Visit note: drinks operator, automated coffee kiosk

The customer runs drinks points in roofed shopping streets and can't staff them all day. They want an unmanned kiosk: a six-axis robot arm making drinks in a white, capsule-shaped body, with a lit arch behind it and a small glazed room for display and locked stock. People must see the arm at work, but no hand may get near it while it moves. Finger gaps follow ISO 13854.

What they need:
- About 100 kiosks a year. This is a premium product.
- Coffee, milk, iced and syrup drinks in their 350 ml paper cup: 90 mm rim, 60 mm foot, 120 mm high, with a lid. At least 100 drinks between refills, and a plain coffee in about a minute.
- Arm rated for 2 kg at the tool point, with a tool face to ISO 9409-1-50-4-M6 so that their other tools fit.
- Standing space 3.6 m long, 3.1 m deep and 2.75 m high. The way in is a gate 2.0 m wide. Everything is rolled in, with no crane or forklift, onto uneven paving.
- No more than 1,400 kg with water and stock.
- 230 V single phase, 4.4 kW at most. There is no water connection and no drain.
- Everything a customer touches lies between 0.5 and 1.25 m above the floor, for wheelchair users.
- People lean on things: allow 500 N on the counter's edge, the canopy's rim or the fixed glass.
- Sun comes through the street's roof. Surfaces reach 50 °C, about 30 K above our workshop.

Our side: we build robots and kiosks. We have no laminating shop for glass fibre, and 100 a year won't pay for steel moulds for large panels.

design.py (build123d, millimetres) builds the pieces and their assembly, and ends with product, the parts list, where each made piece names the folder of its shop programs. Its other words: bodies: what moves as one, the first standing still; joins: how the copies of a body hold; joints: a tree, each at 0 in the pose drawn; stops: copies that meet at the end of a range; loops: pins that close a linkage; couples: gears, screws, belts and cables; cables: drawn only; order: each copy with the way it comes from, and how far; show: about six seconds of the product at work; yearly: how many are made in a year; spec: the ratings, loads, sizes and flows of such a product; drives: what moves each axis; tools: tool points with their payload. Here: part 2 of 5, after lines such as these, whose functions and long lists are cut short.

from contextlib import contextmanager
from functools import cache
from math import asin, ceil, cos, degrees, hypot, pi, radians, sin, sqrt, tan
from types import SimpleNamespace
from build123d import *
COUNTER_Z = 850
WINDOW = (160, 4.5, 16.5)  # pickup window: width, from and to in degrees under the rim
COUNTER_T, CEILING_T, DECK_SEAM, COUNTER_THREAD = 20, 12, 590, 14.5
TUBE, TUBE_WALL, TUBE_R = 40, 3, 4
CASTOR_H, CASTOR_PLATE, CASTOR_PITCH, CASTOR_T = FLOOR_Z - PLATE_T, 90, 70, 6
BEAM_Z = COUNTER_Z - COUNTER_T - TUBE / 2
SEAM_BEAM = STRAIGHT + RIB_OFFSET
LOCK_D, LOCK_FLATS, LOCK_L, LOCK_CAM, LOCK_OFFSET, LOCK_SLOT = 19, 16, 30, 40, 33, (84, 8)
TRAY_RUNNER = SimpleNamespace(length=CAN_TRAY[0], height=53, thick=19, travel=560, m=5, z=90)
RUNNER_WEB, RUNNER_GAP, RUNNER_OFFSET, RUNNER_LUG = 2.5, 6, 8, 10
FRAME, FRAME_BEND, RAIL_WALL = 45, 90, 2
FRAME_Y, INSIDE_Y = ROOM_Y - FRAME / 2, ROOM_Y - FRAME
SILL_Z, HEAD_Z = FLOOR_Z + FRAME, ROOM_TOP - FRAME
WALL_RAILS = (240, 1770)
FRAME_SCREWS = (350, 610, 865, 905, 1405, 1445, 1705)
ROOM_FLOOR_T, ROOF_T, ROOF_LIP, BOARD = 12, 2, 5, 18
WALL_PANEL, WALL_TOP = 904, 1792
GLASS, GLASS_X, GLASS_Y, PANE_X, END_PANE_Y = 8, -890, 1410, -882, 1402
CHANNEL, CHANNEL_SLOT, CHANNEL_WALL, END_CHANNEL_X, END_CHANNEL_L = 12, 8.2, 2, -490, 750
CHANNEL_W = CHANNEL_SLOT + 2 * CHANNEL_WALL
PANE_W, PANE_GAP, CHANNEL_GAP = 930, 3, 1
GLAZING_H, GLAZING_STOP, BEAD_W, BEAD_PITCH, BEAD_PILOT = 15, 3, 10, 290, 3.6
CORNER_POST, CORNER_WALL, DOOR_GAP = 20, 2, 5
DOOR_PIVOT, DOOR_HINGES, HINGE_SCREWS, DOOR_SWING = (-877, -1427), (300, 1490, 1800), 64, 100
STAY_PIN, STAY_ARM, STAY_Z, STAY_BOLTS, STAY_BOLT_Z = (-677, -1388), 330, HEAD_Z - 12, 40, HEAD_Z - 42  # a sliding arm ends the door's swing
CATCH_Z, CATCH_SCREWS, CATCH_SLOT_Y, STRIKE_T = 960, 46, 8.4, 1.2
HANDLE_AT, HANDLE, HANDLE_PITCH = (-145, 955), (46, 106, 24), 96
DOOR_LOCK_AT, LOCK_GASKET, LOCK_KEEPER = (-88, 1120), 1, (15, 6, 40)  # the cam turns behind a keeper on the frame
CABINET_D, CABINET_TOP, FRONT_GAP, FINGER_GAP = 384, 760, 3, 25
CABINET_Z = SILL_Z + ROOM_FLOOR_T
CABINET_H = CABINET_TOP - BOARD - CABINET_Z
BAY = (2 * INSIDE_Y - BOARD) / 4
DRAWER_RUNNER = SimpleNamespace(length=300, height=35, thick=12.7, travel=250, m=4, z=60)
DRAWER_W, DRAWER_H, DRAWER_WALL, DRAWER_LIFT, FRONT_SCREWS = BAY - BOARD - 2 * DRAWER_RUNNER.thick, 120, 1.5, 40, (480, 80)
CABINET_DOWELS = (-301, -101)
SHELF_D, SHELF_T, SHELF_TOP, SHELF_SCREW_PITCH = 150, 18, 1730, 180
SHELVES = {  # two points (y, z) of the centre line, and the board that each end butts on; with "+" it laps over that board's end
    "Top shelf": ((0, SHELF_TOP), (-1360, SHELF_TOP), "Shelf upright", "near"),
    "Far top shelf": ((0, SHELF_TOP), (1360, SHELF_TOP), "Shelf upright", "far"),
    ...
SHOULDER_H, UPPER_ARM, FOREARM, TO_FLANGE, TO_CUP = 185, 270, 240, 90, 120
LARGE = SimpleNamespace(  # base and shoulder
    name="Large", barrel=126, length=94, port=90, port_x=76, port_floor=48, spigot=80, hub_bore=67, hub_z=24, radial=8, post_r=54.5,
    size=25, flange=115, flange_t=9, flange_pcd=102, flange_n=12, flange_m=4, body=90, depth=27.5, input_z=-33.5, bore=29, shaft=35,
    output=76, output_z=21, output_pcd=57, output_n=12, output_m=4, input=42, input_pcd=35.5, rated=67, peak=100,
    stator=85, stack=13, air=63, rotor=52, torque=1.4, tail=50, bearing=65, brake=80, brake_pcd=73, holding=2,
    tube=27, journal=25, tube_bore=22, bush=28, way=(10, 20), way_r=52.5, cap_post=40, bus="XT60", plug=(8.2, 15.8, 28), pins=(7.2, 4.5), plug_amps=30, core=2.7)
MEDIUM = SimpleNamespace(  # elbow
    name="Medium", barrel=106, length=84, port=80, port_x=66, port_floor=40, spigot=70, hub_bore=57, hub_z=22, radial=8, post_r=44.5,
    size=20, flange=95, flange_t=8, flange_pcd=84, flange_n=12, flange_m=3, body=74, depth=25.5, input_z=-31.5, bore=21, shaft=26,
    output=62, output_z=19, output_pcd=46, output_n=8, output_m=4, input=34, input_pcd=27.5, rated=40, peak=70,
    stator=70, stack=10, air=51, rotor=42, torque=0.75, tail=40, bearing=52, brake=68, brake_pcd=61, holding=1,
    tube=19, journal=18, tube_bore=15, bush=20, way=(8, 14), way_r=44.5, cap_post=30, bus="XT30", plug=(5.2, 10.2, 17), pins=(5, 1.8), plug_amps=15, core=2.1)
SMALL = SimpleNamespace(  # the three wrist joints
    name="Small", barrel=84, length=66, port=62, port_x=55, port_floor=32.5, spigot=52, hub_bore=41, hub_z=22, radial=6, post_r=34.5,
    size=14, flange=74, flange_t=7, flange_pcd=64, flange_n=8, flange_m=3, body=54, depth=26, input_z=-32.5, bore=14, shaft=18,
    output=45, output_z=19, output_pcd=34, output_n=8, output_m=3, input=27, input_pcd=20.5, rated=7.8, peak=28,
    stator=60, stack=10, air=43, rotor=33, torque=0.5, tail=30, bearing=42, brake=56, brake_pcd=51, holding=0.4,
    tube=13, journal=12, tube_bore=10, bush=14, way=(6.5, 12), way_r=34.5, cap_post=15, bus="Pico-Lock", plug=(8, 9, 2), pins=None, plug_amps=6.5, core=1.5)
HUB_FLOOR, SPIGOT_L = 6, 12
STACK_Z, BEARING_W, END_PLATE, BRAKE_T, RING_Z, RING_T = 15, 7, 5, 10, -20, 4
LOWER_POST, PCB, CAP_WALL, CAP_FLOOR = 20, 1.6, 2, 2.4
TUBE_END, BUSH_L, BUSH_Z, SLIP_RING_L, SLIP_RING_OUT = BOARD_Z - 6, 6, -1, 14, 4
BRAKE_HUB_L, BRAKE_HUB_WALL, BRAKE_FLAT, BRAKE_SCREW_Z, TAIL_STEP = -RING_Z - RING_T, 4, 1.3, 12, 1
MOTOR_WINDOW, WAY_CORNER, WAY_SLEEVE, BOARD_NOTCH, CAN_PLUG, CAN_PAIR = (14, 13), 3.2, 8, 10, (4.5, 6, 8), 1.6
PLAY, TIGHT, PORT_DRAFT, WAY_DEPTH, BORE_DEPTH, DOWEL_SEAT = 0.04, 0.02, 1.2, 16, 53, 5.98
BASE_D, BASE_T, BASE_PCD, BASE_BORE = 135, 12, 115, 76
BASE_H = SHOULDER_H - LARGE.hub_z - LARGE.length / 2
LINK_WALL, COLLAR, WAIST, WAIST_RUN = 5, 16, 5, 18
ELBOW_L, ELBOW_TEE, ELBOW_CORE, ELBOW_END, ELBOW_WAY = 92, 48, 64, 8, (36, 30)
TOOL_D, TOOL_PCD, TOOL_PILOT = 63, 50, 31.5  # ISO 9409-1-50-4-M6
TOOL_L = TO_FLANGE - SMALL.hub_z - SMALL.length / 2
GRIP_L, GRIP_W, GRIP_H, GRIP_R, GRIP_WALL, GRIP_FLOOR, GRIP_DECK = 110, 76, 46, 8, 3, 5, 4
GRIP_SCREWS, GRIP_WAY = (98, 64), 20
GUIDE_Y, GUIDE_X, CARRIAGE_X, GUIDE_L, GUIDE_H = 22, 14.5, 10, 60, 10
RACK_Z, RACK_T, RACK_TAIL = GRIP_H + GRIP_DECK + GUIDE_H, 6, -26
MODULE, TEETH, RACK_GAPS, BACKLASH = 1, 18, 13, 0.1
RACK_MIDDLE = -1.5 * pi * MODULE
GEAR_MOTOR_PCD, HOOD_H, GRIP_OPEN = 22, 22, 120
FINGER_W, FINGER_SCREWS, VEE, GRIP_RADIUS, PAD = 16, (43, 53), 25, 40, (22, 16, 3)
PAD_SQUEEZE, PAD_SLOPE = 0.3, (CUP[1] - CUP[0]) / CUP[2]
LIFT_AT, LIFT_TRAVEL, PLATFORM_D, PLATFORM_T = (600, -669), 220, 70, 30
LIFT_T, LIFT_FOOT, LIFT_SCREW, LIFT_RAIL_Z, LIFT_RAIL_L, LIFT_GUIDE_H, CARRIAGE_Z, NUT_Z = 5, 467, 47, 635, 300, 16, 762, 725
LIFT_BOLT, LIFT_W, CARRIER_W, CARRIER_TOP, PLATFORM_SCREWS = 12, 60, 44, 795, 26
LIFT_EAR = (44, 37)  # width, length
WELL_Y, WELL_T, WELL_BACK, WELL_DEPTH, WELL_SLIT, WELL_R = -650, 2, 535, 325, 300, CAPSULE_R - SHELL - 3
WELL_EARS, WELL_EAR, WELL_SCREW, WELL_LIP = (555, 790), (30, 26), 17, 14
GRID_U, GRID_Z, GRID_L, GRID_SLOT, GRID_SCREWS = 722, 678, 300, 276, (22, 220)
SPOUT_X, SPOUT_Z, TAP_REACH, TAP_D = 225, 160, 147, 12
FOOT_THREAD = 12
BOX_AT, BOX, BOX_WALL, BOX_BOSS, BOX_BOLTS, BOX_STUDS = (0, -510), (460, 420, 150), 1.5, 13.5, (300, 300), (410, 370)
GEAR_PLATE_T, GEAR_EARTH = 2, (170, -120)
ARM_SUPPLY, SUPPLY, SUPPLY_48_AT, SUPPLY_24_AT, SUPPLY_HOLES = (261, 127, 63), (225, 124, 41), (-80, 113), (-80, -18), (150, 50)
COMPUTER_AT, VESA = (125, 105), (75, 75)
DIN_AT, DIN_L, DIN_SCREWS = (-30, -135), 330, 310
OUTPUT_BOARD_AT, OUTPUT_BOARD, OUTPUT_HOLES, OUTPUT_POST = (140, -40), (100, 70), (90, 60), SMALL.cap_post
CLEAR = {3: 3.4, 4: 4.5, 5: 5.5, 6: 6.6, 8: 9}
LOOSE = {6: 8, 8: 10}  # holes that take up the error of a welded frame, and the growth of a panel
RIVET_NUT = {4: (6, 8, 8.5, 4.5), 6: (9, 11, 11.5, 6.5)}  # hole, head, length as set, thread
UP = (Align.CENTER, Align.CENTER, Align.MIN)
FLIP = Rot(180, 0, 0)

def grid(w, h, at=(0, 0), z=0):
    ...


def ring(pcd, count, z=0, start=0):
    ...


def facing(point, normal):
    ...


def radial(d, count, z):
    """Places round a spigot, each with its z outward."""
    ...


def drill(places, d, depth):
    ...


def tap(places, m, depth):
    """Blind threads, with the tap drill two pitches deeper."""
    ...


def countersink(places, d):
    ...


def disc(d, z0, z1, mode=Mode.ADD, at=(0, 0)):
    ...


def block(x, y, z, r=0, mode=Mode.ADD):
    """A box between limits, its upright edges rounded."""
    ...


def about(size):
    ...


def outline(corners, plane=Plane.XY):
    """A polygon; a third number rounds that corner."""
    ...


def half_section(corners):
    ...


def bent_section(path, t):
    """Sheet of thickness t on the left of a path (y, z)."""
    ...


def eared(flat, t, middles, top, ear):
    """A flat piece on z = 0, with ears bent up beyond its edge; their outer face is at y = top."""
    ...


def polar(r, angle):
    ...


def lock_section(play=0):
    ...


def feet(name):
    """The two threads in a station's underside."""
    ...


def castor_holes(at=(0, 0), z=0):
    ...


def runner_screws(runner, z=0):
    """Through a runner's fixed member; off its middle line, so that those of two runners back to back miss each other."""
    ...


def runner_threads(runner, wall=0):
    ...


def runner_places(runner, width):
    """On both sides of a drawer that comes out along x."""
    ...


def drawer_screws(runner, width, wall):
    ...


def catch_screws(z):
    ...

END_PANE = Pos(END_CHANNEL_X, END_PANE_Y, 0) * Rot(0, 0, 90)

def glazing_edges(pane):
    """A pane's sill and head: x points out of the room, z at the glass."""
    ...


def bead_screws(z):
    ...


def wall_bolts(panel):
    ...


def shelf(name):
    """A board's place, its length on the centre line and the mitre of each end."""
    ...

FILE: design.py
def shelf_screws(name):
    """Evenly spaced, but for one that would fall in a seam of the wall."""
    at, length = shelf(name)[:2]
    count = max(2, ceil(length / SHELF_SCREW_PITCH))
    spots = [length * (k + 0.5) / count for k in range(count)]
    return [Pos(x + 40 * (abs(abs((at * Pos(x, 0, 0)).position.Y) - WALL_PANEL / 2) < 14), 0, 0) for x in spots]


def make_shelf(name):
    _, length, start, end = shelf(name)
    h = SHELF_T / 2
    with BuildPart() as board:
        extrude(outline([(-h * start, -h), (length - h * end, -h), (length + h * end, h), (h * start, h)]), -SHELF_D)
        drill(shelf_screws(name), 2.8, 26)
    return board.part


def make_shelf_side():
    with BuildPart() as board:
        block((-SHELF_D, 0), about(SHELF_T), (CABINET_TOP, SHELF_TOP + SHELF_T / 2))
        drill([facing((-FRAME / 2, SHELF_T / 2, z), (0, 1, 0)) for z in FRAME_SCREWS if z > CABINET_TOP], 3.4, SHELF_T)
    return board.part


def make_wall_panel(panel):
    """The room's back; x runs along the room, y up."""
    with BuildPart() as board:
        block(((panel - 0.5) * WALL_PANEL, (panel + 0.5) * WALL_PANEL), (SILL_Z, WALL_TOP), (0, BOARD))
        drill([Pos(y, z, BOARD) for y in wall_bolts(panel) for z in WALL_RAILS], LOOSE[6], BOARD)
        spots = [(shelf(name)[0] * p).position for name in SHELVES for p in shelf_screws(name)]
        screws = [Pos(p.Y, p.Z, BOARD) for p in spots if round(p.Y / WALL_PANEL) == panel]
        drill(screws, CLEAR[4], BOARD)
        countersink(screws, 8)
    return board.part


def drawer_place(y, row):
    return Pos(DRAWER_RUNNER.length / 2 - CABINET_D, y, CABINET_Z + row * CABINET_H / 2 + DRAWER_LIFT) * Rot(0, 0, 180)


def make_cabinet_upright():
    """x runs from the front to the wall, y up. The runners' pilots go through; the filler in them at the cabinet's ends is left out"""
    rail = WALL_RAILS[0] + FRAME / 2 + 12 - CABINET_Z
    pilots = [(drawer_place(0, row) * side * p).position for row in (0, 1) for side in runner_places(DRAWER_RUNNER, DRAWER_W) for p in runner_screws(DRAWER_RUNNER)]
    with BuildPart() as board:
        extrude(outline([(-CABINET_D, 0), (-FRAME - 25, 0), (-FRAME - 25, rail, 10), (0, rail), (0, CABINET_H), (-CABINET_D, CABINET_H)]), BOARD / 2, both=True)
        drill([Pos(-FRAME / 2, z - CABINET_Z, BOARD / 2) for z in FRAME_SCREWS if z < CABINET_TOP], 3.4, BOARD)
        drill([Pos(p.X, p.Z - CABINET_Z, BOARD / 2) for p in pilots], 2.8, BOARD)
        drill([facing((x, CABINET_H, 0), (0, 1, 0)) for x in CABINET_DOWELS], 6.1, 19)
    return board.part


def make_cabinet_top():
    with BuildPart() as board:
        block((-CABINET_D - BOARD, 0), (0, INSIDE_Y), (0, BOARD))
        drill([Pos(x, k * BAY, 0) * FLIP for x in CABINET_DOWELS for k in (1, 2)], 6.1, 12.5)
    return board.part


DRAWER_FRONT = Pos(DRAWER_RUNNER.length / 2, 0, 0) * Plane.YZ.location


def front_screws(z):
    return [p * FLIP for p in grid(*FRONT_SCREWS, (0, DRAWER_H / 2), z)]


def make_cabinet_front(rows):
    """Pulled by the gap over it; y counts from its drawer's floor."""
    with BuildPart() as front:
        block(about(BAY - FRONT_GAP), (FRONT_GAP - DRAWER_LIFT, CABINET_H / rows - FINGER_GAP - DRAWER_LIFT), (0, BOARD))
        drill(front_screws(0), 2.8, BOARD - 3)
    return front.part


def make_drawer_box():
    with BuildPart() as box:
        block(about(DRAWER_RUNNER.length), about(DRAWER_W), (0, DRAWER_H))
        block(about(DRAWER_RUNNER.length - 2 * DRAWER_WALL), about(DRAWER_W - 2 * DRAWER_WALL), (DRAWER_WALL, DRAWER_H), mode=Mode.SUBTRACT)
        drill(drawer_screws(DRAWER_RUNNER, DRAWER_W, DRAWER_WALL) + [DRAWER_FRONT * p for p in front_screws(-DRAWER_WALL)], CLEAR[4], DRAWER_WALL)
    return box.part


def channel_corners():
    inner, outer = CHANNEL_SLOT / 2, CHANNEL_SLOT / 2 + CHANNEL_WALL
    return [(-outer, 0), (outer, 0), (outer, CHANNEL), (inner, CHANNEL), (inner, CHANNEL_WALL), (-inner, CHANNEL_WALL), (-inner, CHANNEL), (-outer, CHANNEL)]


def make_glazing_channel(length):
    with BuildPart() as channel:
        extrude(outline(channel_corners()), length / 2, both=True)
    return channel.part


def make_glazing_stop(length):
    with BuildPart() as bar:
        block((-CHANNEL_W / 2 - GLAZING_STOP, -CHANNEL_W / 2), about(length), (0, GLAZING_H))
    return bar.part


def make_glazing_bead(length):
    with BuildPart() as bead:
        block((CHANNEL_W / 2, CHANNEL_W / 2 + BEAD_W), about(length), (0, GLAZING_H))
        drill(bead_screws(GLAZING_H), 5, GLAZING_H)
    return bead.part


def make_pane():
    with BuildPart() as pane:
        block(about(GLASS), about(PANE_W), (SILL_Z + CHANNEL_WALL, HEAD_Z - CHANNEL_WALL - PANE_GAP))
    return pane.part


def end_glass(gap):
    left, right, r = GLASS_X + CORNER_POST / 2 + DOOR_GAP, -FRAME - DOOR_GAP, FRAME_BEND - FRAME / 2
    extrude(outline([(left, SILL_Z + gap), (right, SILL_Z + gap, r), (right, HEAD_Z - DOOR_GAP, r), (left, HEAD_Z - DOOR_GAP)], Plane.XZ), GLASS / 2, both=True)


def make_end_pane():
    with BuildPart() as pane:
        end_glass(CHANNEL_WALL)
    return pane.part


def handle_bolts(y):
    return [facing((HANDLE_AT[0], y, HANDLE_AT[1] + s * HANDLE_PITCH / 2), (0, 1, 0)) for s in (-1, 1)]


def stay_bolts(y):
    return [facing((STAY_PIN[0] + x, y, STAY_BOLT_Z), (0, -1, 0)) for x in about(STAY_BOLTS)]


def make_door():
    with BuildPart() as pane:
        end_glass(DOOR_GAP)
        drill(handle_bolts(GLASS / 2) + stay_bolts(-GLASS / 2), 8, GLASS)
        drill([facing((DOOR_LOCK_AT[0], GLASS / 2, DOOR_LOCK_AT[1]), (0, 1, 0))], LOCK_D + 1, GLASS)
    return pane.part


# ---------------------------------------------------------------- serving lift and control box

LIFT_PLATE_PATH = [(0, BEAM_Z + 16), (0, LIFT_FOOT), (LIFT_SCREW + 24, LIFT_FOOT)]
CARRIER_PATH = [(LIFT_T + LIFT_GUIDE_H, CARRIER_TOP), (LIFT_T + LIFT_GUIDE_H, NUT_Z), (LIFT_SCREW + 11, NUT_Z)]
LIFT_REACH = SEAM_BEAM - TUBE / 2 + LIFT_AT[1]
LIFT_RAIL = Plane((0, LIFT_T, LIFT_RAIL_Z), (0, 0, 1), (0, 1, 0)).location
LIFT_CARRIAGE = LIFT_RAIL * Pos(CARRIAGE_Z - LIFT_RAIL_Z, 0, 0)


def rail_holes(length, pitch, z):
    count = int((length - 10) // pitch) + 1
    return [Pos(pitch * (k - (count - 1) / 2), 0, z) for k in range(count)]


def lift_bolts(y):
    return [facing((s * LIFT_BOLT, y, BEAM_Z), (0, 1, 0)) for s in (-1, 1)]


def make_lift_plate():
    with BuildPart() as plate:
        extrude(bent_section(LIFT_PLATE_PATH, LIFT_T), LIFT_W / 2, both=True)
        drill(lift_bolts(LIFT_T), CLEAR[6], LIFT_T)
        drill([LIFT_RAIL * p for p in rail_holes(LIFT_RAIL_L, 40, 0)], 3, LIFT_T)
        drill(grid(31, 31, (0, LIFT_SCREW), LIFT_FOOT + LIFT_T), CLEAR[3], LIFT_T)  # NEMA 17
        drill([Pos(0, LIFT_SCREW, LIFT_FOOT + LIFT_T)], 22.5, LIFT_T)
    return plate.part


def make_lift_carrier():
    with BuildPart() as carrier:
        extrude(bent_section(CARRIER_PATH, LIFT_T), CARRIER_W / 2, both=True)
        drill([LIFT_CARRIAGE * p for p in grid(20, 25, z=LIFT_GUIDE_H + LIFT_T)], CLEAR[3], LIFT_T)
        drill([Pos(0, LIFT_SCREW, NUT_Z + LIFT_T)], 10.6, LIFT_T)
        drill([Pos(0, LIFT_SCREW) * p for p in ring(16, 4, NUT_Z + LIFT_T, 45)], 3, LIFT_T)
    return carrier.part


def lift_blade_flat():
    """x runs out from the beam, y up from the platform's underside."""
    root, tip, top = 2 * LIFT_T + LIFT_GUIDE_H, LIFT_REACH + LIFT_EAR[0] / 2, -3 * LIFT_T
    return outline([(root, -70), (60, -45, 20), (tip, -45, 5), (tip, top), (40, top, 10), (root, CARRIER_TOP + PLATFORM_T - COUNTER_Z)])


def make_lift_blade():
    """Reaches through a slit in the well that no finger enters."""
    with BuildPart() as blade:
        eared(lift_blade_flat(), LIFT_T, [LIFT_REACH], 0, LIFT_EAR)
        drill([facing((LIFT_REACH + s * PLATFORM_SCREWS / 2, 0, CARRIER_W / 2), (0, 1, 0)) for s in (-1, 1)], CLEAR[5], LIFT_T)
    return blade.part


def well_side_flat(side):
    """Seen from outside the well, y up from the counter's top. Both sides are slit for the light grid, the near one for the lift too."""
    top = -COUNTER_T - 3 * WELL_T
    with BuildSketch() as flat:
        Circle(WELL_R)
        with Locations((-side * (WELL_BACK + WELL_R) / 2, (top - WELL_DEPTH) / 2)):
            Rectangle(WELL_R - WELL_BACK, top + WELL_DEPTH, mode=Mode.INTERSECT)
        if side < 0:
            with Locations((LIFT_AT[0] + (LIFT_T - CARRIER_W) / 2, 0)):
                Rectangle(LIFT_T + 3, 2 * WELL_SLIT, mode=Mode.SUBTRACT)
        with Locations((-side * GRID_U, GRID_Z - COUNTER_Z)):
            SlotOverall(GRID_SLOT, 8, rotation=90, mode=Mode.SUBTRACT)
            with GridLocations(*GRID_SCREWS, 2, 2):
                Circle(CLEAR[4] / 2, mode=Mode.SUBTRACT)
    return flat.sketch


def make_well_side(side):
    with BuildPart() as wall:
        eared(well_side_flat(side), WELL_T, [-side * u for u in WELL_EARS], -COUNTER_T, WELL_EAR)
        drill([facing((-side * u, -COUNTER_T, WELL_SCREW), (0, 1, 0)) for u in WELL_EARS], LOOSE[6], WELL_T)
    return wall.part


WELL_FRONT = int(sqrt(WELL_R ** 2 - WELL_DEPTH ** 2))
WELL_PATH = [(WELL_BACK, -COUNTER_T - 3 * WELL_T), (WELL_BACK, -WELL_DEPTH), (WELL_FRONT, -WELL_DEPTH), (WELL_FRONT, WELL_LIP - WELL_DEPTH)]


def make_well_floor():
    """Its lip keeps a spilt cup in the well."""
    with BuildPart() as floor:
        extrude(bent_section(WELL_PATH, WELL_T), WINDOW[0] / 2, both=True)
    return floor.part


def platform_profile():
    return [(0, 0), (PLATFORM_D / 2, 0, 1), (PLATFORM_D / 2, PLATFORM_T, 2), (0, PLATFORM_T)]


def make_lift_platform():
    with BuildPart() as platform:
        revolve(half_section(platform_profile()), Axis.Z)
        tap([Pos(0, s * PLATFORM_SCREWS / 2, 0) * FLIP for s in (-1, 1)], 5, 15)
    return platform.part


def make_gear_plate():
    with BuildPart() as plate:
        block(about(BOX[0] - 30), about(BOX[1] - 30), (-GEAR_PLATE_T, 0), 5)
        drill(grid(*BOX_STUDS) + [Pos(*GEAR_EARTH)], CLEAR[6], GEAR_PLATE_T)
        drill(grid(*SUPPLY_HOLES, SUPPLY_48_AT) + grid(*SUPPLY_HOLES, SUPPLY_24_AT) + grid(*VESA, COMPUTER_AT), CLEAR[4], GEAR_PLATE_T)
        drill([Pos(*DIN_AT) * p for p in ring(DIN_SCREWS, 2)], CLEAR[4], GEAR_PLATE_T)
        drill(grid(*OUTPUT_HOLES, OUTPUT_BOARD_AT), CLEAR[3], GEAR_PLATE_T)
    return plate.part


def make_output_board():
    with BuildPart() as board:
        Box(*OUTPUT_BOARD, PCB, align=UP)
        drill(grid(*OUTPUT_HOLES, z=PCB), 3.2, PCB)
    return board.part


# ---------------------------------------------------------------- joints: z is the axis, 0 the reducer's seat, the port looks along x

def port_place(x, z):
    return Pos(x, 0, z) * Rot(0, 90, 0)


def joint_port(j):
    return port_place(j.port_x, -j.length / 2)


def posts(j, z):
    return ring(2 * j.post_r, 4, z, 45)


def tee(d, z, j, stock=0):
    """A long barrel and the drafted branch for a port of size j, blended as cast."""
    grow = tan(radians(PORT_DRAFT))
    with BuildPart() as body:
        with Locations((0, 0, z)):
            Cylinder(d / 2, 2 * j.port, rotation=(0, 0, 180))
        with BuildSketch(Plane.XY.offset(z)):
            with BuildLine():
                flank = Spline(*[(j.port_x - back, j.port / 2 + back * grow * (1 + back / 1000)) for back in (j.port_x, j.port_x / 2, -stock)])
                Polyline(flank @ 0, (0, 0), (j.port_x + stock, 0), flank @ 1)
            make_face()
        revolve(axis=Axis((0, 0, z), (1, 0, 0)))
        fillet(body.faces().filter_by(GeomType.CYLINDER).edges().filter_by(GeomType.BSPLINE), 3)
    return body.part


def socket_screws(j, mouth):
    """The countersunk screws round a socket whose mouth looks along z."""
    return [mouth * p for p in radial(j.port - 0.6, j.radial, -SPIGOT_L / 2)]


def socket_holes(j, mouth):
    drill(socket_screws(j, mouth), CLEAR[4], (j.port - j.spigot) / 2 + 1)
    countersink(socket_screws(j, mouth), 9)


def socket(j, mouth, bore, depth):
    r = j.spigot / 2
    with BuildPart() as room:
        revolve(half_section([(0, 0), (r + 0.5, 0), (r, -0.5), (r, -SPIGOT_L - 1), (bore / 2, -SPIGOT_L - 1), (bore / 2, -depth), (0, -depth)]), Axis.Z)
    add(mouth * room.part, mode=Mode.SUBTRACT)
    socket_holes(j, mouth)


def housing_steps(j):
    """Where the reducer's bore ends, and the stator's shoulder."""
    shoulder = STACK_Z + j.stack - j.length
    return (-BORE_DEPTH if j.body > j.stator else -j.depth), shoulder


def lead_notch(j):
    with BuildSketch() as notch:
        with Locations((0, j.post_r - 6)):
            SlotCenterToCenter(12, 7, rotation=90)
    return notch.sketch


def cable_way(j):
    """From the cap to the port; the bus plugs pass it one after the other."""
    with BuildSketch() as way:
        with Locations((j.way_r, 0)):
            RectangleRounded(*j.way, WAY_CORNER)
    return way.sketch


def motor_window(j):
    """The motor's plug passes the bearing plate here."""
    with BuildSketch() as window:
        with Locations((0, j.post_r + 2 - MOTOR_WINDOW[1] / 2)):
            RectangleRounded(*MOTOR_WINDOW, WAY_CORNER)
    return window.sketch


def make_housing(j):
    end, shoulder = housing_steps(j)
    body, neck, stator = j.body / 2, j.stator / 2 - 1.5, j.stator / 2 + 0.025
    with BuildPart() as housing:
        add(tee(j.barrel, -j.length / 2, j))
        disc(2 * j.barrel, -j.length, 0, Mode.INTERSECT)
        bores = [(0, 0), (body + 0.5, 0), (body, -0.5), (body, end), (neck, end), (neck, shoulder), (stator, shoulder),
                 (stator, 0.5 - j.length), (stator + 0.5, -j.length), (0, -j.length)]
        revolve(half_section(bores), Axis.Z, mode=Mode.SUBTRACT)
        socket(j, joint_port(j), j.spigot - 2, j.port_x - j.port_floor)
        tap(ring(j.flange_pcd, j.flange_n, start=180 / j.flange_n), j.flange_m, 3 * j.flange_m - 3)
        tap([p * FLIP for p in posts(j, -j.length)], 3, 6)
        extrude(Pos(0, 0, -j.length) * cable_way(j), WAY_DEPTH, mode=Mode.SUBTRACT)
        extrude(Pos(0, 0, -j.length) * lead_notch(j), STACK_Z - 1, mode=Mode.SUBTRACT)
    return housing.part


def hub_floor(j):
    return j.output_z + HUB_FLOOR


def hub_profile(j):
    r, tube = j.barrel / 2, j.tube / 2
    return [(r - 2.5, 0.5, 0.5), (r, 0.5, 0.5), (r, j.hub_z, 2), (j.spigot / 2 - PLAY / 2, j.hub_z), (j.spigot / 2 - PLAY / 2, j.hub_z + SPIGOT_L, 0.8),
            (j.hub_bore / 2, j.hub_z + SPIGOT_L, 0.5), (j.hub_bore / 2, hub_floor(j)), (tube, hub_floor(j), 0.5), (tube, j.output_z + 2),
            (j.shaft / 2 + 1, j.output_z + 2), (j.shaft / 2 + 1, j.output_z), (j.output / 2 + PLAY / 2, j.output_z),
            (j.output / 2 + PLAY / 2, j.output_z - 0.7), (r - 2.5, j.output_z - 0.7)]


def make_hub(j):
    """On the reducer's output: a spigot for the next link, and a skirt that carries the seal."""
    with BuildPart() as hub:
        revolve(half_section(hub_profile(j)), Axis.Z)
        drill(ring(j.output_pcd, j.output_n, hub_floor(j)), CLEAR[j.output_m], hub_floor(j) - j.output_z)
        drill(radial(j.spigot, j.radial, j.hub_z + SPIGOT_L / 2), 4, 8)
    return hub.part


def rotor_shaft_profile(j):
    front, seat, tail, end = j.input_z + 3, j.rotor / 2 - 0.015, j.tail / 2 + TIGHT / 2, RING_Z - j.length
    stop, step_z, slim = STACK_Z + j.stack + 1 - j.length, 0.2 - j.length, (j.tail - TAIL_STEP - PLAY) / 2
    return [(j.input / 2, end, 0.3), (slim, end, 0.3), (slim, step_z - 1), (tail, step_z),
            (tail, BEARING_W - j.length), (seat, BEARING_W - j.length, 0.3), (seat, stop), (j.rotor / 2 + 2, stop, 0.3),
            (j.rotor / 2 + 2, front, 0.5), (j.input / 2 + 0.01, front, 0.5), (j.input / 2 + 0.01, j.input_z), (j.bore / 2, j.input_z),
            (j.bore / 2, j.input_z - 4), (j.input / 2, j.input_z - 4)]


def make_rotor_shaft(j):
    with BuildPart() as shaft:
        revolve(half_section(rotor_shaft_profile(j)), Axis.Z)
        drill(ring(j.input_pcd, 6, j.input_z), CLEAR[3], 4)
    return shaft.part


def bearing_plate_profile(j):
    rim, spigot, seat = j.barrel / 2 - CAP_WALL - 0.15, j.stator / 2, j.bearing / 2
    return [(seat - 2, -END_PLATE, 0.3), (rim, -END_PLATE, 0.6), (rim, 0, 0.2), (spigot, 0), (spigot, BEARING_W, 0.6), (seat, BEARING_W, 0.4), (seat, 0), (seat - 2, 0)]


def seal_groove(j):
    """Root radius, from and to."""
    return j.barrel / 2 - CAP_WALL - 1.2, -3.4, -1.4


def make_bearing_plate(j):
    root, low, high = seal_groove(j)
    with BuildPart() as plate:
        revolve(half_section(bearing_plate_profile(j)), Axis.Z)
        revolve(half_section([(root, low), (j.barrel, low), (j.barrel, high), (root, high)]), Axis.Z, mode=Mode.SUBTRACT)
        drill(posts(j, 0), CLEAR[3], END_PLATE)
        for opening in (cable_way(j), motor_window(j)):
            extrude(opening, BEARING_W, both=True, mode=Mode.SUBTRACT)
        tap([p * FLIP for p in ring(j.brake_pcd, 3, -END_PLATE, 60)], 3, 7)
    return plate.part


def cable_tube_profile(j):
    r, journal, bore, collar = (j.tube - PLAY) / 2, (j.journal - PLAY) / 2, j.tube_bore / 2, j.bore / 2 + 1
    end, shoulder = TUBE_END - j.length, RING_Z + RING_T - j.length
    return [(bore, end, 0.3), (journal, end, 0.3), (journal, shoulder), (r, shoulder), (r, hub_floor(j)), (collar, hub_floor(j), 0.3),
            (collar, hub_floor(j) + 2, 0.3), (bore, hub_floor(j) + 2, 0.3)]


def make_cable_tube(j):
    """Lines the spinning bore, and brings the output's angle back to the encoder; its end runs in a bush beside the read head."""
    with BuildPart() as tube:
        revolve(half_section(cable_tube_profile(j)), Axis.Z)
    return tube.part


def board_plugs(j):
    """Where the leads plug in: power and CAN through the bore and through the port on top, motor and brake below."""
    bore, port, beside = -j.tail / 2 - 10, j.way_r - 18, j.plug[1] / 2 + 5
    return {"bore": (bore, 0), "port": (port, 0), "bore CAN": (bore, beside), "port CAN": (port, beside), "motor": (0, 2 - j.post_r), "brake": (0, j.brake / 2 - 3)}


def make_driver_board(j):
    """The leads slip into its open notch from the side."""
    with BuildPart() as board:
        with BuildSketch():
            Circle(j.post_r + 4.5)
            with Locations((j.way_r + BOARD_NOTCH, 0)):
                SlotCenterToCenter(2 * BOARD_NOTCH, BOARD_NOTCH, mode=Mode.SUBTRACT)
        extrude(amount=PCB)
        drill([Pos(0, 0, PCB)], j.bush + 0.1, PCB)
        drill(posts(j, PCB), 3.2, PCB)
        if j.pins:  # the thick pins of the bus plugs
            pitch, d = j.pins
            drill([Pos(*board_plugs(j)[end]) * p for end in ("bore", "port") for p in ring(pitch, 2, PCB, 90)], d, PCB)
    return board.part


def cap_length(j):
    """Room for a mated plug and the bend of its lead over the board."""
    return END_PLATE + LOWER_POST + PCB + j.cap_post + CAP_FLOOR


def make_cap(j):
    r, length = j.barrel / 2, cap_length(j)
    with BuildPart() as cap:
        section = [(r - CAP_WALL + 0.5, 0), (r, 0), (r, length, 3.5), (j.post_r - 6, length), (j.post_r - 7, length - 0.6), (0, length - 0.6),
                   (0, length - CAP_FLOOR), (r - CAP_WALL, length - CAP_FLOOR, 1.5), (r - CAP_WALL, 1)]
        revolve(outline(section, Plane.XZ), Axis.Z)
        drill(posts(j, length), CLEAR[3], CAP_FLOOR)
    return cap.part


# ---------------------------------------------------------------- links

def arm_base_profile():
    r = LARGE.spigot / 2
    return [(BASE_BORE / 2, 0, 0.5), (BASE_D / 2, 0, 0.5), (BASE_D / 2, BASE_T, 1.5), (50, BASE_T), (LARGE.port / 2, 45), (LARGE.port / 2, BASE_H, 0.3),
            (r, BASE_H, 0.5), (r, BASE_H - SPIGOT_L - 1), (BASE_BORE / 2, BASE_H - SPIGOT_L - 1)]


def make_arm_base():
    with BuildPart() as base:
        revolve(half_section(arm_base_profile()), Axis.Z)
        drill(ring(BASE_PCD, 4, BASE_T, 45), CLEAR[8], BASE_T)
        drill(ring(BASE_PCD, 2, BASE_T), 6.03, BASE_T)
        socket_holes(LARGE, Pos(0, 0, BASE_H))
    return base.part


def link_waist(root, tip, centres):
    """Corners of the hollow between the two collars, from the root's end."""
    length, r = centres - root.port_x - tip.port_x, tip.port / 2
    start = COLLAR + WAIST_RUN * (root.port / 2 - r) / WAIST
    return [(r, start), (r - WAIST, start + WAIST_RUN), (r - WAIST, length - COLLAR - WAIST_RUN), (r, length - COLLAR)]


def link_profile(root, tip, centres):
    """A tube between the ports of two joints."""
    length, waist = centres - root.port_x - tip.port_x, link_waist(root, tip, centres)
    end = lambda j, z, way: [(j.spigot / 2 - LINK_WALL, z + way * SPIGOT_L, 0.5), (j.spigot / 2 - PLAY / 2, z + way * SPIGOT_L, 0.8), (j.spigot / 2 - PLAY / 2, z), (j.port / 2, z, 0.3)]
    collar, cone = [(root.port / 2, COLLAR)], [(tip.spigot / 2 - LINK_WALL, waist[0][1]), (root.spigot / 2 - LINK_WALL, COLLAR)]
    return end(root, 0, -1) + collar * (root is not tip) + waist + end(tip, length, 1)[::-1] + cone * (root is not tip)


def make_link(root, tip, centres):
    with BuildPart() as tube:
        revolve(half_section(link_profile(root, tip, centres)), Axis.Z)
        for j, z in ((root, -SPIGOT_L / 2), (tip, centres - root.port_x - tip.port_x + SPIGOT_L / 2)):
            drill(radial(j.spigot, j.radial, z), 4, LINK_WALL + 2)
    return tube.part


ELBOW_PORT = port_place(SMALL.port_x, ELBOW_TEE)


def elbow_outside(stock=0):
    """The elbow as cast: its closed end is a shallow cone, for draft."""
    r = MEDIUM.port / 2
    with BuildPart() as body:
        add(tee(MEDIUM.port, ELBOW_TEE, SMALL, stock))
        disc(4 * r, -stock, ELBOW_L - 8, Mode.INTERSECT)
        revolve(outline([(0, ELBOW_L - 8), (r, ELBOW_L - 8), (r, ELBOW_L - 2, 5), (0, ELBOW_L)], Plane.XZ), Axis.Z)
    return body.part


def elbow_core(start):
    return outline([(0, start), (ELBOW_CORE / 2, start), (ELBOW_CORE / 2, ELBOW_L - ELBOW_END, 6), (0, ELBOW_L - ELBOW_END)], Plane.XZ)


def make_elbow():
    with BuildPart() as elbow:
        add(elbow_outside())
        revolve(elbow_core(0), Axis.Z, mode=Mode.SUBTRACT)
        socket(MEDIUM, FLIP, ELBOW_CORE - 2, SPIGOT_L + 2)
        socket(SMALL, ELBOW_PORT, *ELBOW_WAY)
    return elbow.part


def tool_flange_profile():
    r = SMALL.spigot / 2
    return [(r, 0, 0.5), (SMALL.port / 2, 0, 0.3), (SMALL.port / 2, 14), (TOOL_D / 2, 15), (TOOL_D / 2, TOOL_L, 0.5), (TOOL_PILOT / 2, TOOL_L, 0.5),
            (TOOL_PILOT / 2, SPIGOT_L + 1), (r, SPIGOT_L + 1)]


def make_tool_flange():
    with BuildPart() as flange:
        revolve(half_section(tool_flange_profile()), Axis.Z)
        tap(ring(TOOL_PCD, 4, TOOL_L, 45), 6, 13)
        drill(ring(TOOL_PCD, 1, TOOL_L), DOWEL_SEAT, 8)
        drill(ring(TOOL_PCD, 1, TOOL_L), 5.8, 12)
        socket_holes(SMALL, FLIP)
    return flange.part


# ---------------------------------------------------------------- gripper

def gripper_pocket():
    x, y, (u, v) = GRIP_L / 2 - GRIP_WALL, GRIP_W / 2 - GRIP_WALL, (s / 2 - 6 for s in GRIP_SCREWS)
    quarter = [(x, v - 6, 9), (u - 6, y, 9)]
    half = quarter + [(-a, b, r) for a, b, r in quarter[::-1]]
    return outline(half + [(-a, -b, r) for a, b, r in half], Plane.XY.offset(GRIP_FLOOR))


def make_gripper_body():
    with BuildPart() as body:
        block(about(GRIP_L), about(GRIP_W), (0, GRIP_H), GRIP_R)
        revolve(half_section([(0, -3), (TOOL_PILOT / 2 - PLAY / 2, -3, 0.5), (TOOL_PILOT / 2 - PLAY / 2, 0), (0, 0)]), Axis.Z)
        extrude(gripper_pocket(), GRIP_H, mode=Mode.SUBTRACT)
        drill(ring(TOOL_PCD, 4, GRIP_FLOOR, 45), CLEAR[6], GRIP_FLOOR)
        drill(ring(TOOL_PCD, 1, GRIP_FLOOR), 6.2, GRIP_FLOOR)
        drill([Pos(0, 0, GRIP_FLOOR)], GRIP_WAY, GRIP_FLOOR + 3)
        tap(grid(*GRIP_SCREWS, z=GRIP_H), 4, 11)
    return body.part


GUIDES = [Rot(0, 0, a) * Pos(GUIDE_X, GUIDE_Y, GRIP_H + GRIP_DECK) for a in (0, 180)]


def make_gripper_deck():
    top = GRIP_H + GRIP_DECK
    with BuildPart() as deck:
        block(about(GRIP_L), about(GRIP_W), (GRIP_H, top), GRIP_R)
        drill([Pos(0, 0, top)], 16.3, GRIP_DECK)
        drill(ring(GEAR_MOTOR_PCD, 2, top), CLEAR[3], GRIP_DECK)
        drill(grid(*GRIP_SCREWS, z=top), CLEAR[4], GRIP_DECK)
        drill([guide * p for guide in GUIDES for p in rail_holes(GUIDE_L, 20, 0)], 3, GRIP_DECK)
    return deck.part


def make_gripper_hood():
    with BuildPart() as hood:
        block(about(GRIP_L), about(GRIP_W), (0, HOOD_H), GRIP_R)
        fillet(hood.edges().group_by(Axis.Z)[-1], 1.5)
        block(about(GRIP_L - 4), about(GRIP_W - 4), (0, HOOD_H - 2), GRIP_R - 2, Mode.SUBTRACT)
        with Locations(*grid(*GRIP_SCREWS)):
            Cylinder(4.5, HOOD_H - 1, align=UP)
        drill(grid(*GRIP_SCREWS, z=HOOD_H), CLEAR[4], HOOD_H)
        for x, y in (((26, GRIP_L), (0, 20)), ((-GRIP_L, -26), (-20, 0))):
            block(x, about(FINGER_W + 2), (0, HOOD_H), mode=Mode.SUBTRACT)
            block(x, y, (GUIDE_H - 1, GUIDE_H + RACK_T + 1), mode=Mode.SUBTRACT)  # the rack's shoulder comes out here
    return hood.part


def pinion_profile():
    tip = MODULE * (TEETH / 2 + 1)
    return [(3, -7), (7, -7, 0.3), (7, 0), (tip, 0), (tip, RACK_T), (3, RACK_T)]


def make_pinion():
    pitch = MODULE * TEETH / 2
    base, root, tip = pitch * cos(radians(20)), pitch - 1.25 * MODULE, pitch + 1.2 * MODULE
    involute = lambda r: sqrt(r * r - base * base) / base - (pi / 2 - asin(base / r))
    half_gap = lambda r: degrees((pi * MODULE / 2 + BACKLASH) / (2 * pitch) - involute(pitch) + involute(r))
    radii = [base + (tip - base) * (k / 5) ** 1.5 for k in range(6)]
    with BuildSketch() as gap:
        with BuildLine():
            for s in (-1, 1):
                Spline(*[polar(r, s * half_gap(r)) for r in radii])
            Polyline(polar(base, half_gap(base)), polar(root, half_gap(base)), polar(root, -half_gap(base)), polar(base, -half_gap(base)))
            Line(polar(tip, half_gap(tip)), polar(tip, -half_gap(tip)))
        make_face()
    with BuildPart() as pinion:
        revolve(half_section(pinion_profile()), Axis.Z)
        with BuildSketch():
            with PolarLocations(0, TEETH, start_angle=180 / TEETH):
                add(gap.sketch)
        extrude(amount=RACK_T, mode=Mode.SUBTRACT)
        drill([facing((7, 0, -3.5), (1, 0, 0))], 3, 5)
    return pinion.part


def rack_blank():
    tip = MODULE * (TEETH / 2 - 1)
    return outline([(RACK_TAIL, tip), (30, tip, 4), (38, 1 - tip), (58, 1 - tip), (58, FINGER_W / 2), (42, FINGER_W / 2, 4), (21, GUIDE_Y + 12), (RACK_TAIL, GUIDE_Y + 12)])

def make_rack():
    pitch, flank = MODULE * TEETH / 2, tan(radians(20))
    half = (pi * MODULE / 2 + BACKLASH) / 2
    with BuildPart() as rack:
        extrude(rack_blank(), RACK_T)
        with BuildSketch():
            with Locations((RACK_MIDDLE, pitch)):
                with GridLocations(pi * MODULE, 1, RACK_GAPS, 1):
                    Polygon(*[(s * (half - y * flank), y) for s, y in ((-1, -1.2 * MODULE), (1, -1.2 * MODULE), (1, 1.25 * MODULE), (-1, 1.25 * MODULE))], align=None)
        extrude(amount=RACK_T, mode=Mode.SUBTRACT)
        drill(grid(10, 15, (CARRIAGE_X, GUIDE_Y), RACK_T), CLEAR[3], RACK_T)
        drill([Pos(x, 0, RACK_T) for x in FINGER_SCREWS], CLEAR[4], RACK_T)
    return rack.part


def vee_point(side, out, along):
    """x and z beside one flank of a finger's vee: out from the cup's axis, and along the flank toward its open end."""
    x, z = polar(out, VEE)
    return x - along * sin(radians(VEE)), TO_CUP + side * (z + along * cos(radians(VEE)))


def make_finger():
    face, root = GRIP_RADIUS + PAD[2], RACK_Z + RACK_T
    corners = [(38, root), (58, root), (55, TO_CUP, 20), (*vee_point(1, face + 5, 13), 2), (*vee_point(1, face, 13), 1),
               (face / cos(radians(VEE)), TO_CUP, 6), (*vee_point(-1, face, 13), 1)]
    with BuildPart() as finger:
        extrude(outline(corners, Plane.XZ), FINGER_W / 2, both=True)
        tap([Pos(x, 0, root) * FLIP for x in FINGER_SCREWS], 4, 10)
    return finger.part


def pad_corners():
    """A wedge that lies on the cup's taper over its whole height."""
    return [(y, 0) for y in about(PAD[1])] + [(y, PAD[2] + PAD_SQUEEZE - PAD_SLOPE * y) for y in about(PAD[1])[::-1]]


def make_finger_pad():
    with BuildPart() as pad:
        extrude(outline(pad_corners(), Plane.YZ), PAD[0] / 2, both=True)
    return pad.part


# ---------------------------------------------------------------- bought: fasteners

def make_screw(standard, m, length):
    r = m / 2
    head = {"ISO4762": {3: 5.5, 4: 7, 5: 8.5, 6: 10, 8: 13}, "ISO7380": {3: 5.7, 4: 7.6, 5: 9.5, 6: 10.5}, "ISO10642": {4: 9},
            "WOOD": {4: 8}, "TAPPING": {2.9: 5.5, 4.2: 8, 4.8: 9.1}, "ISO4026": {3: 3}}[standard][m] / 2
    top = {"ISO4762": m, "ISO7380": 0.55 * m, "TAPPING": 0.8 * m}.get(standard, 0)
    above = {"ISO4762": [(r, 0), (head, 0), (head, top)], "ISO7380": [(r, 0), (head, 0), (head, 0.3 * top), (0.55 * head, top)],
             "TAPPING": [(r, 0), (head, 0), (head, 0.6 * top), (0.7 * head, top)], "ISO4026": [(r, 0)]}.get(standard, [(r, r - head), (head, 0)])
    point = [(0.2 * r, -length), (r, m - length)] if standard in ("WOOD", "TAPPING") else [(r, -length)]
    with BuildPart() as screw:
        revolve(half_section([(0, -length), *point, *above, (0, top)]), Axis.Z)
        with BuildSketch(Plane.XY.offset(top)):
            RegularPolygon({"ISO4762": 0.4, "ISO4026": 0.25}.get(standard, 0.31) * m, 6, major_radius=False)
        extrude(amount=-0.4 * m, mode=Mode.SUBTRACT)
    return screw.part


def make_ring(bore, d, height):
    """Washers, seals, inserts, pins, magnets and encoder rings."""
    with BuildPart() as part:
        disc(d, 0, height)
        if bore:
            disc(bore, 0, height, Mode.SUBTRACT)
    return part.part


def make_nut(m, flats, height):
    with BuildPart() as nut:
        with BuildSketch():
            RegularPolygon(flats / 2, 6, major_radius=False)
            Circle(m / 2, mode=Mode.SUBTRACT)
        extrude(amount=height)
    return nut.part


def make_rivet_nut(m, extra=0):
    """As set, without the collar that folds behind the wall"""
    hole, head, length, thread = RIVET_NUT[m]
    length += extra
    with BuildPart() as nut:
        revolve(half_section([(0.6 * m, 0), (head / 2, 0), (hole / 2, (hole - head) / 2), (hole / 2, -length, 0.4), (m / 2, -length),
                              (m / 2, thread - length), (0.6 * m, thread - length)]), Axis.Z)
    return nut.part


def make_cable_bush(hole, length):
    with BuildPart() as bush:
        disc(hole + 2, 0, 1)
        disc(hole, -length, 0)
        drill([Pos(0, 0, 1)], 0.8 * hole, length + 1)
    return bush.part


def make_standoff(length, stud):
    with BuildPart() as standoff:
        with BuildSketch():
            RegularPolygon(2.75, 6, major_radius=False, rotation=30)
        extrude(amount=length)
        disc(3, -stud, 0)
        drill([Pos(0, 0, length)], 3, 7)
    return standoff.part


# ---------------------------------------------------------------- bought: drive parts

def make_reducer_case(j):
    r = j.body / 2 - 0.01
    with BuildPart() as case:
        revolve(half_section([(j.shaft / 2 + 0.45, -j.depth), (r, -j.depth, 0.8), (r, 0), (j.flange / 2, 0), (j.flange / 2, j.flange_t, 0.5), (r, j.flange_t),
                              (r, j.output_z - 1, 0.8), (j.output / 2 + 0.1, j.output_z - 1), (j.output / 2 + 0.1, 2), (j.shaft / 2 + 0.45, 2)]), Axis.Z)
        drill(ring(j.flange_pcd, j.flange_n, j.flange_t, 180 / j.flange_n), j.flange_m + 0.5, j.flange_t)
    return case.part


def make_reducer_output(j):
    with BuildPart() as output:
        revolve(half_section([(j.shaft / 2 + 0.45, 2.3), (j.output / 2, 2.3), (j.output / 2, j.output_z, 0.3), (j.shaft / 2 + 0.45, j.output_z)]), Axis.Z)
        drill(ring(j.output_pcd, j.output_n, j.output_z), j.output_m, 1.5 * j.output_m + 1)
    return output.part


def make_reducer_input(j):
    with BuildPart() as shaft:
        revolve(half_section([(j.bore / 2, j.input_z), (j.input / 2, j.input_z, 0.4), (j.input / 2, -j.depth - 0.4), (j.shaft / 2, -j.depth - 0.4),
                              (j.shaft / 2, j.output_z + 1), (j.bore / 2, j.output_z + 1)]), Axis.Z)
        drill([p * FLIP for p in ring(j.input_pcd, 6, j.input_z)], 3, 5)
    return shaft.part


def make_stator(j):
    r, coil, air = j.stator / 2, j.stator / 2 - 2.5, j.air / 2
    with BuildPart() as stator:
        revolve(half_section([(air, 0), (air + 0.5, 0), (air + 0.5, -5, 1.5), (coil, -5, 1.5), (coil, 0), (r, 0), (r, j.stack), (coil, j.stack),
                              (coil, j.stack + 5, 1.5), (air + 0.5, j.stack + 5, 1.5), (air + 0.5, j.stack), (air, j.stack)]), Axis.Z)
    return stator.part


def make_rotor(j):
    with BuildPart() as rotor:
        revolve(half_section([(j.rotor / 2, -1, 0.4), (j.air / 2 - 0.6, -1), (j.air / 2 - 0.6, j.stack + 1), (j.rotor / 2, j.stack + 1, 0.4)]), Axis.Z)
    return rotor.part


def make_bearing_ring(j, outer):
    """Half of the section, without balls and cage"""
    seat, track = (j.bearing if outer else j.tail) / 2, (j.tail + j.bearing) / 4 + (0.05 if outer else -0.05)
    with BuildPart() as race:
        revolve(half_section([(seat, 0, 0.3), (track, 0), (track, BEARING_W), (seat, BEARING_W, 0.3)]), Axis.Z)
    return race.part


def brake_hub_d(j):
    return j.tail - TAIL_STEP + 2 * BRAKE_HUB_WALL


def brake_hub_section(j, play=0):
    flats = brake_hub_d(j) - 2 * BRAKE_FLAT + play
    with BuildSketch() as section:
        Circle((brake_hub_d(j) + play) / 2)
        Rectangle(flats, flats, rotation=45, mode=Mode.INTERSECT)
    return section.sketch


def brake_set_screw(j):
    return port_place(brake_hub_d(j) / 2, BRAKE_SCREW_Z)


def make_brake_hub(j):
    """Slides on until its neck meets the bearing's inner ring; four flats drive the disc."""
    with BuildPart() as hub:
        disc(j.tail + 3, 0, END_PLATE)
        extrude(Pos(0, 0, END_PLATE) * brake_hub_section(j), BRAKE_HUB_L - END_PLATE)
        disc(j.tail - TAIL_STEP, 0, BRAKE_HUB_L, Mode.SUBTRACT)
        chamfer(hub.edges().group_by(Axis.Z)[0].sort_by(SortBy.LENGTH)[0], 0.8)
        drill([brake_set_screw(j)], 3, BRAKE_HUB_WALL + 1)
    return hub.part


def make_brake_body(j):
    with BuildPart() as body:
        disc(j.brake, 0, BRAKE_T)
        disc(brake_hub_d(j) + 1, 0, BRAKE_T, Mode.SUBTRACT)
        disc(j.brake_pcd - 5, 1.9, 4.1, Mode.SUBTRACT)
        drill(ring(j.brake_pcd, 3, BRAKE_T, 60), CLEAR[3], BRAKE_T)
    return body.part


def make_brake_disc(j):
    """Floats along the hub, so that it finds its own place between the faces."""
    with BuildPart() as lining:
        disc(j.brake_pcd - 6, 2, 4)
        extrude(brake_hub_section(j, 0.1), BRAKE_T, mode=Mode.SUBTRACT)
    return lining.part


def make_o_ring(j):
    with BuildPart() as seal:
        Torus(seal_groove(j)[0] + 0.75, 0.75)
    return seal.part


def read_head_span(j):
    """From beyond the motor's ring to the bush: it covers both tracks."""
    return -j.tail / 2 - 4, -j.bush / 2 - 0.5


def make_read_head(j):
    with BuildPart() as head:
        block(read_head_span(j), about(14), (-4.5, 0), 1)
    return head.part


def make_plug(size):
    """A socket with its plug in it; two cut corners key it."""
    with BuildPart() as plug:
        Box(*size, align=UP)
        chamfer(plug.edges().filter_by(Axis.Z).group_by(Axis.Y)[0], size[0] / 4)
    return plug.part


def make_way_grommet(j):
    with BuildPart() as sleeve:
        for grow, z, mode in ((0, (-END_PLATE, WAY_SLEEVE), Mode.ADD), (1, (-END_PLATE - 1, -END_PLATE), Mode.ADD), (-1, (-END_PLATE - 1, WAY_SLEEVE), Mode.SUBTRACT)):
            block([j.way_r + x for x in about(j.way[0] + 2 * grow)], about(j.way[1] + 2 * grow), z, WAY_CORNER + grow, mode)
    return sleeve.part


def make_slip_ring():
    """Its rotor stands out of the cable tube, and is drawn in one with its case"""
    with BuildPart() as capsule:
        disc(SMALL.tube_bore - PLAY, -SLIP_RING_L, 0)
        disc(SMALL.journal, 0, 1)
        disc(6, 1, SLIP_RING_OUT)
    return capsule.part


def make_guide_rail(width, height, length, pitch, sink):
    with BuildPart() as rail:
        block(about(length), about(width), (0, height))
        for s in (-1, 1):
            block(about(length), (s * width / 2 - 0.8, s * width / 2 + 0.8), (height - 3, height - 1.5), mode=Mode.SUBTRACT)
        drill(rail_holes(length, pitch, height), 3.5, height)
        drill(rail_holes(length, pitch, height), 6, sink)
    return rail.part


def make_carriage(rail_w, rail_h, size, gap, holes, depth):
    length, width, height = size
    with BuildPart() as carriage:
        block(about(length), about(width), (gap, height))
        block(about(length), about(rail_w + 0.1), (0, rail_h + 0.05), mode=Mode.SUBTRACT)
        for s in (-1, 1):
            block(about(length), (s * rail_w / 2 - 0.75, s * rail_w / 2 + 0.75), (rail_h - 2.95, rail_h - 1.55))
        drill(grid(*holes, z=height), 3, depth)
    return carriage.part


def make_gear_motor():
    with BuildPart() as motor:
        disc(28, -36, 0)
        disc(16, 0, 2)
        drill(ring(GEAR_MOTOR_PCD, 2), 3, 5)
        disc(6.1, -8, 2, Mode.SUBTRACT)
    return motor.part


def make_gear_motor_shaft():
    with BuildPart() as shaft:
        disc(5.98, -7.9, 20)
        block((2.5, 4), about(6), (6, 20), mode=Mode.SUBTRACT)
    return shaft.part


def make_stepper():
    with BuildPart() as motor:
        block(about(42.3), about(42.3), (-48, 0))
        chamfer(motor.edges().filter_by(Axis.Z), 4.5)
        disc(22, 0, 2)
        drill(grid(31, 31), 3, 5.5)
        disc(8.1, -30, 2, Mode.SUBTRACT)
    return motor.part


def make_lead_nut():
    with BuildPart() as nut:
        disc(22, -3.5, 0)
        disc(10.2, 0, 11.5)
        disc(8, -3.5, 11.5, Mode.SUBTRACT)
        drill(ring(16, 4, start=45), 3.5, 3.5)
    return nut.part


# ---------------------------------------------------------------- bought: fittings

def make_castor():
    """A levelling castor standing on its foot, its wheel just clear of the floor."""
    with BuildPart() as castor:
        block(about(CASTOR_PLATE), about(CASTOR_PLATE), (CASTOR_H - CASTOR_T, CASTOR_H), 8)
        drill(castor_holes(z=CASTOR_H), 8.8, CASTOR_T)
        disc(68, CASTOR_H - 18, CASTOR_H - CASTOR_T)
        extrude(outline([(-48, 20, 6), (40, 20, 12), (40, 52, 12), (26, CASTOR_H - 16), (-30, CASTOR_H - 16), (-48, 56, 10)], Plane.XZ), 24, both=True)
        with Locations((26, 0, 28)):
            Cylinder(26, 28, rotation=(90, 0, 0))
        disc(16, 10, 21, at=(-24, 0))
        disc(46, 0, 12, at=(-24, 0))
    return castor.part


def make_runner_outer(runner):
    """The fixed member, with a stop at each end; the middle member and the balls are left out"""
    end = runner.length / 2
    with BuildPart() as member:
        block(about(runner.length), about(runner.height), (0, runner.thick - 2))
        block((RUNNER_WEB - end, end), about(runner.height - 2 * RUNNER_WEB), (RUNNER_WEB, runner.thick), mode=Mode.SUBTRACT)
        block((end - RUNNER_LUG, end), (0, RUNNER_LUG), (0, RUNNER_GAP - 0.1))
        drill(runner_screws(runner, RUNNER_WEB), CLEAR[runner.m], RUNNER_WEB)
        if runner is not TRAY_RUNNER:
            countersink(runner_screws(runner, RUNNER_WEB), 8)
    return member.part


def make_runner_inner(runner):
    end = runner.length / 2
    stop = end - RUNNER_LUG - runner.travel
    with BuildPart() as member:
        block((RUNNER_WEB - end, end), about(runner.height - 2 * RUNNER_WEB - 0.1), (RUNNER_GAP, runner.thick))
        block((stop - RUNNER_LUG, stop), (0, RUNNER_LUG), (RUNNER_WEB + 0.1, RUNNER_GAP))
        drill(runner_screws(runner, runner.thick), 11, runner.thick - RUNNER_GAP)
        drill(runner_threads(runner), runner.m, runner.thick - RUNNER_GAP)
    return member.part


def make_lock_barrel():
    with BuildPart() as barrel:
        extrude(lock_section(), -LOCK_L)
        revolve(half_section([(0, 0), (11.5, 0), (11.5, 2.5, 1), (0, 2.5)]), Axis.Z)
        disc(13.1, -LOCK_L, 2.5, Mode.SUBTRACT)
    return barrel.part


def make_lock_plug():
    root = -LOCK_L - 0.2
    with BuildPart() as plug:
        disc(13, root, 2.5)
        block(about(2.3), about(7.8), (-14, 2.5), mode=Mode.SUBTRACT)  # keyway
        block((-8, LOCK_CAM), about(16), (root - 2, root), 4)
    return plug.part


def make_hinge_leaf():
    """The post's half of a glass door hinge, about its pin."""
    with BuildPart() as leaf:
        block((-21, -6), (3, 7), about(80))
        block((-14, -6), (3, 7), about(20), mode=Mode.SUBTRACT)
        for z in ((-20, -10), (10, 20)):
            disc(11, *z)
            block((-12, 0), about(8), z)
        disc(5, -10, 10)
        drill([facing((GLASS_X - DOOR_PIVOT[0], 3, s * HINGE_SCREWS / 2), (0, -1, 0)) for s in (-1, 1)], CLEAR[4], 4)
    return leaf.part


def make_hinge_clamp():
    glass = -GLASS_Y - DOOR_PIVOT[1]
    with BuildPart() as clamp:
        disc(11, -9.9, 9.9)
        block((0, 12), (-6, glass - 4), about(19.8))
        block((0, 28), (glass - 7, glass + 7), about(40))
        block((2, 28), (glass - GLASS / 2, glass + GLASS / 2), about(40), mode=Mode.SUBTRACT)
        disc(5.1, -10, 10, Mode.SUBTRACT)
    return clamp.part


def stay_slider(angle):
    """Where the arm's far pin stands in the track, with the door so far open."""
    pin = Vector(*DOOR_PIVOT) + (Vector(*STAY_PIN) - Vector(*DOOR_PIVOT)).rotate(Axis.Z, -angle)
    return pin.X + sqrt(STAY_ARM ** 2 - (pin.Y - STAY_PIN[1]) ** 2)


def stay_screws():
    """In the outer two of the holes that take the bead at the room's other end."""
    return [Pos(0, -2 * FRAME_Y, 0) * glazing_edges(END_PANE)[1] * p for p in bead_screws(HEAD_Z - STAY_Z)[::2]]


def make_stay_track():
    start, end = stay_slider(DOOR_SWING), stay_slider(0) + 8
    with BuildPart() as track:
        block([END_CHANNEL_X + x for x in about(2 * BEAD_PITCH + 16)], (STAY_PIN[1] - 10, STAY_PIN[1] + 12), (STAY_Z, HEAD_Z))
        with BuildSketch(Plane.XY.offset(STAY_Z)):
            with Locations(((start + end) / 2, STAY_PIN[1])):
                SlotCenterToCenter(end - start, 8.1)
        extrude(amount=10, mode=Mode.SUBTRACT)
        drill(stay_screws(), CLEAR[4], HEAD_Z - STAY_Z)
    return track.part


def make_stay_arm():
    with BuildPart() as arm:
        block((-9, STAY_ARM + 9), about(18), (-4.5, -0.5), 8)
        disc(8, -0.5, 9, at=(STAY_ARM, 0))
        disc(8, -24, -4.5)
        disc(12, -26, -24)
    return arm.part


def make_stay_bracket():
    (x, y), glass = STAY_PIN, GLASS / 2 - GLASS_Y
    with BuildPart() as bracket:
        block((x - 30, x + 30), (glass, glass + 10), (STAY_BOLT_Z - 10, STAY_Z - 4.6))
        block((x - 12, x + 12), (glass, y + 10), (STAY_Z - 23.9, STAY_Z - 4.6))
        disc(8.1, STAY_Z - 24, STAY_Z, Mode.SUBTRACT, STAY_PIN)
        drill(stay_bolts(glass), 6, 10)
    return bracket.part


def make_door_catch():
    """Its poles meet the strike at y = 0; the slots let it be set."""
    with BuildPart() as catch:
        block(about(58), (0.8, 16), (0, 3), 3)
        block(about(33), (0.8, 16), (0, 15))
        for z in ((2, 3.5), (11.5, 13)):
            block(about(29), (0, 0.8), z)
        with BuildSketch():
            with Locations(*catch_screws(0)):
                SlotOverall(6, 3.5, rotation=90)
        extrude(amount=3, mode=Mode.SUBTRACT)
    return catch.part


def make_door_strike():
    with BuildPart() as strike:
        with BuildSketch(Plane.XZ):
            with Locations((0, 7.5)):
                RectangleRounded(50, 12, 2)
        extrude(amount=STRIKE_T)
    return strike.part


def make_handle():
    a, b, height = HANDLE
    with BuildPart() as handle:
        for z, f in ((0, 0.9), (0.35 * height, 1), (0.75 * height, 0.8), (height, 0.4)):
            with BuildSketch(Plane.XY.offset(z)):
                Ellipse(a * f, b - a * (1 - f))
        loft()
        drill([Pos(0, s * HANDLE_PITCH / 2, 0) * FLIP for s in (-1, 1)], 6, 13)
    return handle.part


def make_case(w, d, h, r=0):
    with BuildPart() as case:
        block(about(w), about(d), (0, h), r)
    return case.part


# ---------------------------------------------------------------- bought: appliances

def make_coffee_body():
    with BuildPart() as body:
        block((-285, 95), about(320), (0, 385), 6)
        block((-280, 95), about(310), (385, 405), 12)  # lid of the bean hopper
        for z in range(60, 360, 30):
            for y in ((-160, -158), (158, 160)):
                block((-250, 70), y, (z, z + 6), mode=Mode.SUBTRACT)
        drill(feet("Coffee machine"), 5, FOOT_THREAD)
    return body.part


def make_coffee_fascia():
    with BuildPart() as fascia:
        block((95, 160), about(320), (0, 380))
    return fascia.part


def make_coffee_head():
    with BuildPart() as head:
        block((160, 290), about(320), (0, 370), 6)
        block((170, 290), (-145, 160), (25, 190), mode=Mode.SUBTRACT)  # cup bay
        block((200, 250), about(60), (172, 190), 10)
        for y in (-10, 10):
            disc(10, SPOUT_Z, 172, at=(SPOUT_X, y))
        block((288, 290), about(220), (220, 345), mode=Mode.SUBTRACT)
        for y in range(-100, 101, 20):
            block((185, 275), (y - 3, y + 3), (20, 25), mode=Mode.SUBTRACT)
    return head.part


def make_syrup_doser():
    with BuildPart() as doser:
        block(about(235), about(150), (0, 450), 6)
        drill(feet("Syrup doser"), 5, FOOT_THREAD)
    return doser.part


def make_syrup_head():
    with BuildPart() as head:
        extrude(outline([(-115, 450), (115, 450), (115, 505, 15), (-60, 505, 25)], Plane.XZ), 72, both=True)
    return head.part


def make_syrup_tap():
    """Reaches into the coffee machine's bay and ends over the cup, beside the spout"""
    top = SPOUT_Z + 20
    with BuildPart() as tap_body:
        with BuildLine(Plane.YZ) as path:
            FilletPolyline((0, -COUNTER_T - 12), (0, top), (-TAP_REACH, top), (-TAP_REACH, SPOUT_Z), radius=15)
        with BuildSketch(Plane.XY.offset(-COUNTER_T - 12)) as section:
            Circle(TAP_D / 2)
        sweep(section.sketch, path.line)
        disc(2 * TAP_D, 0, 10)
    return tap_body.part
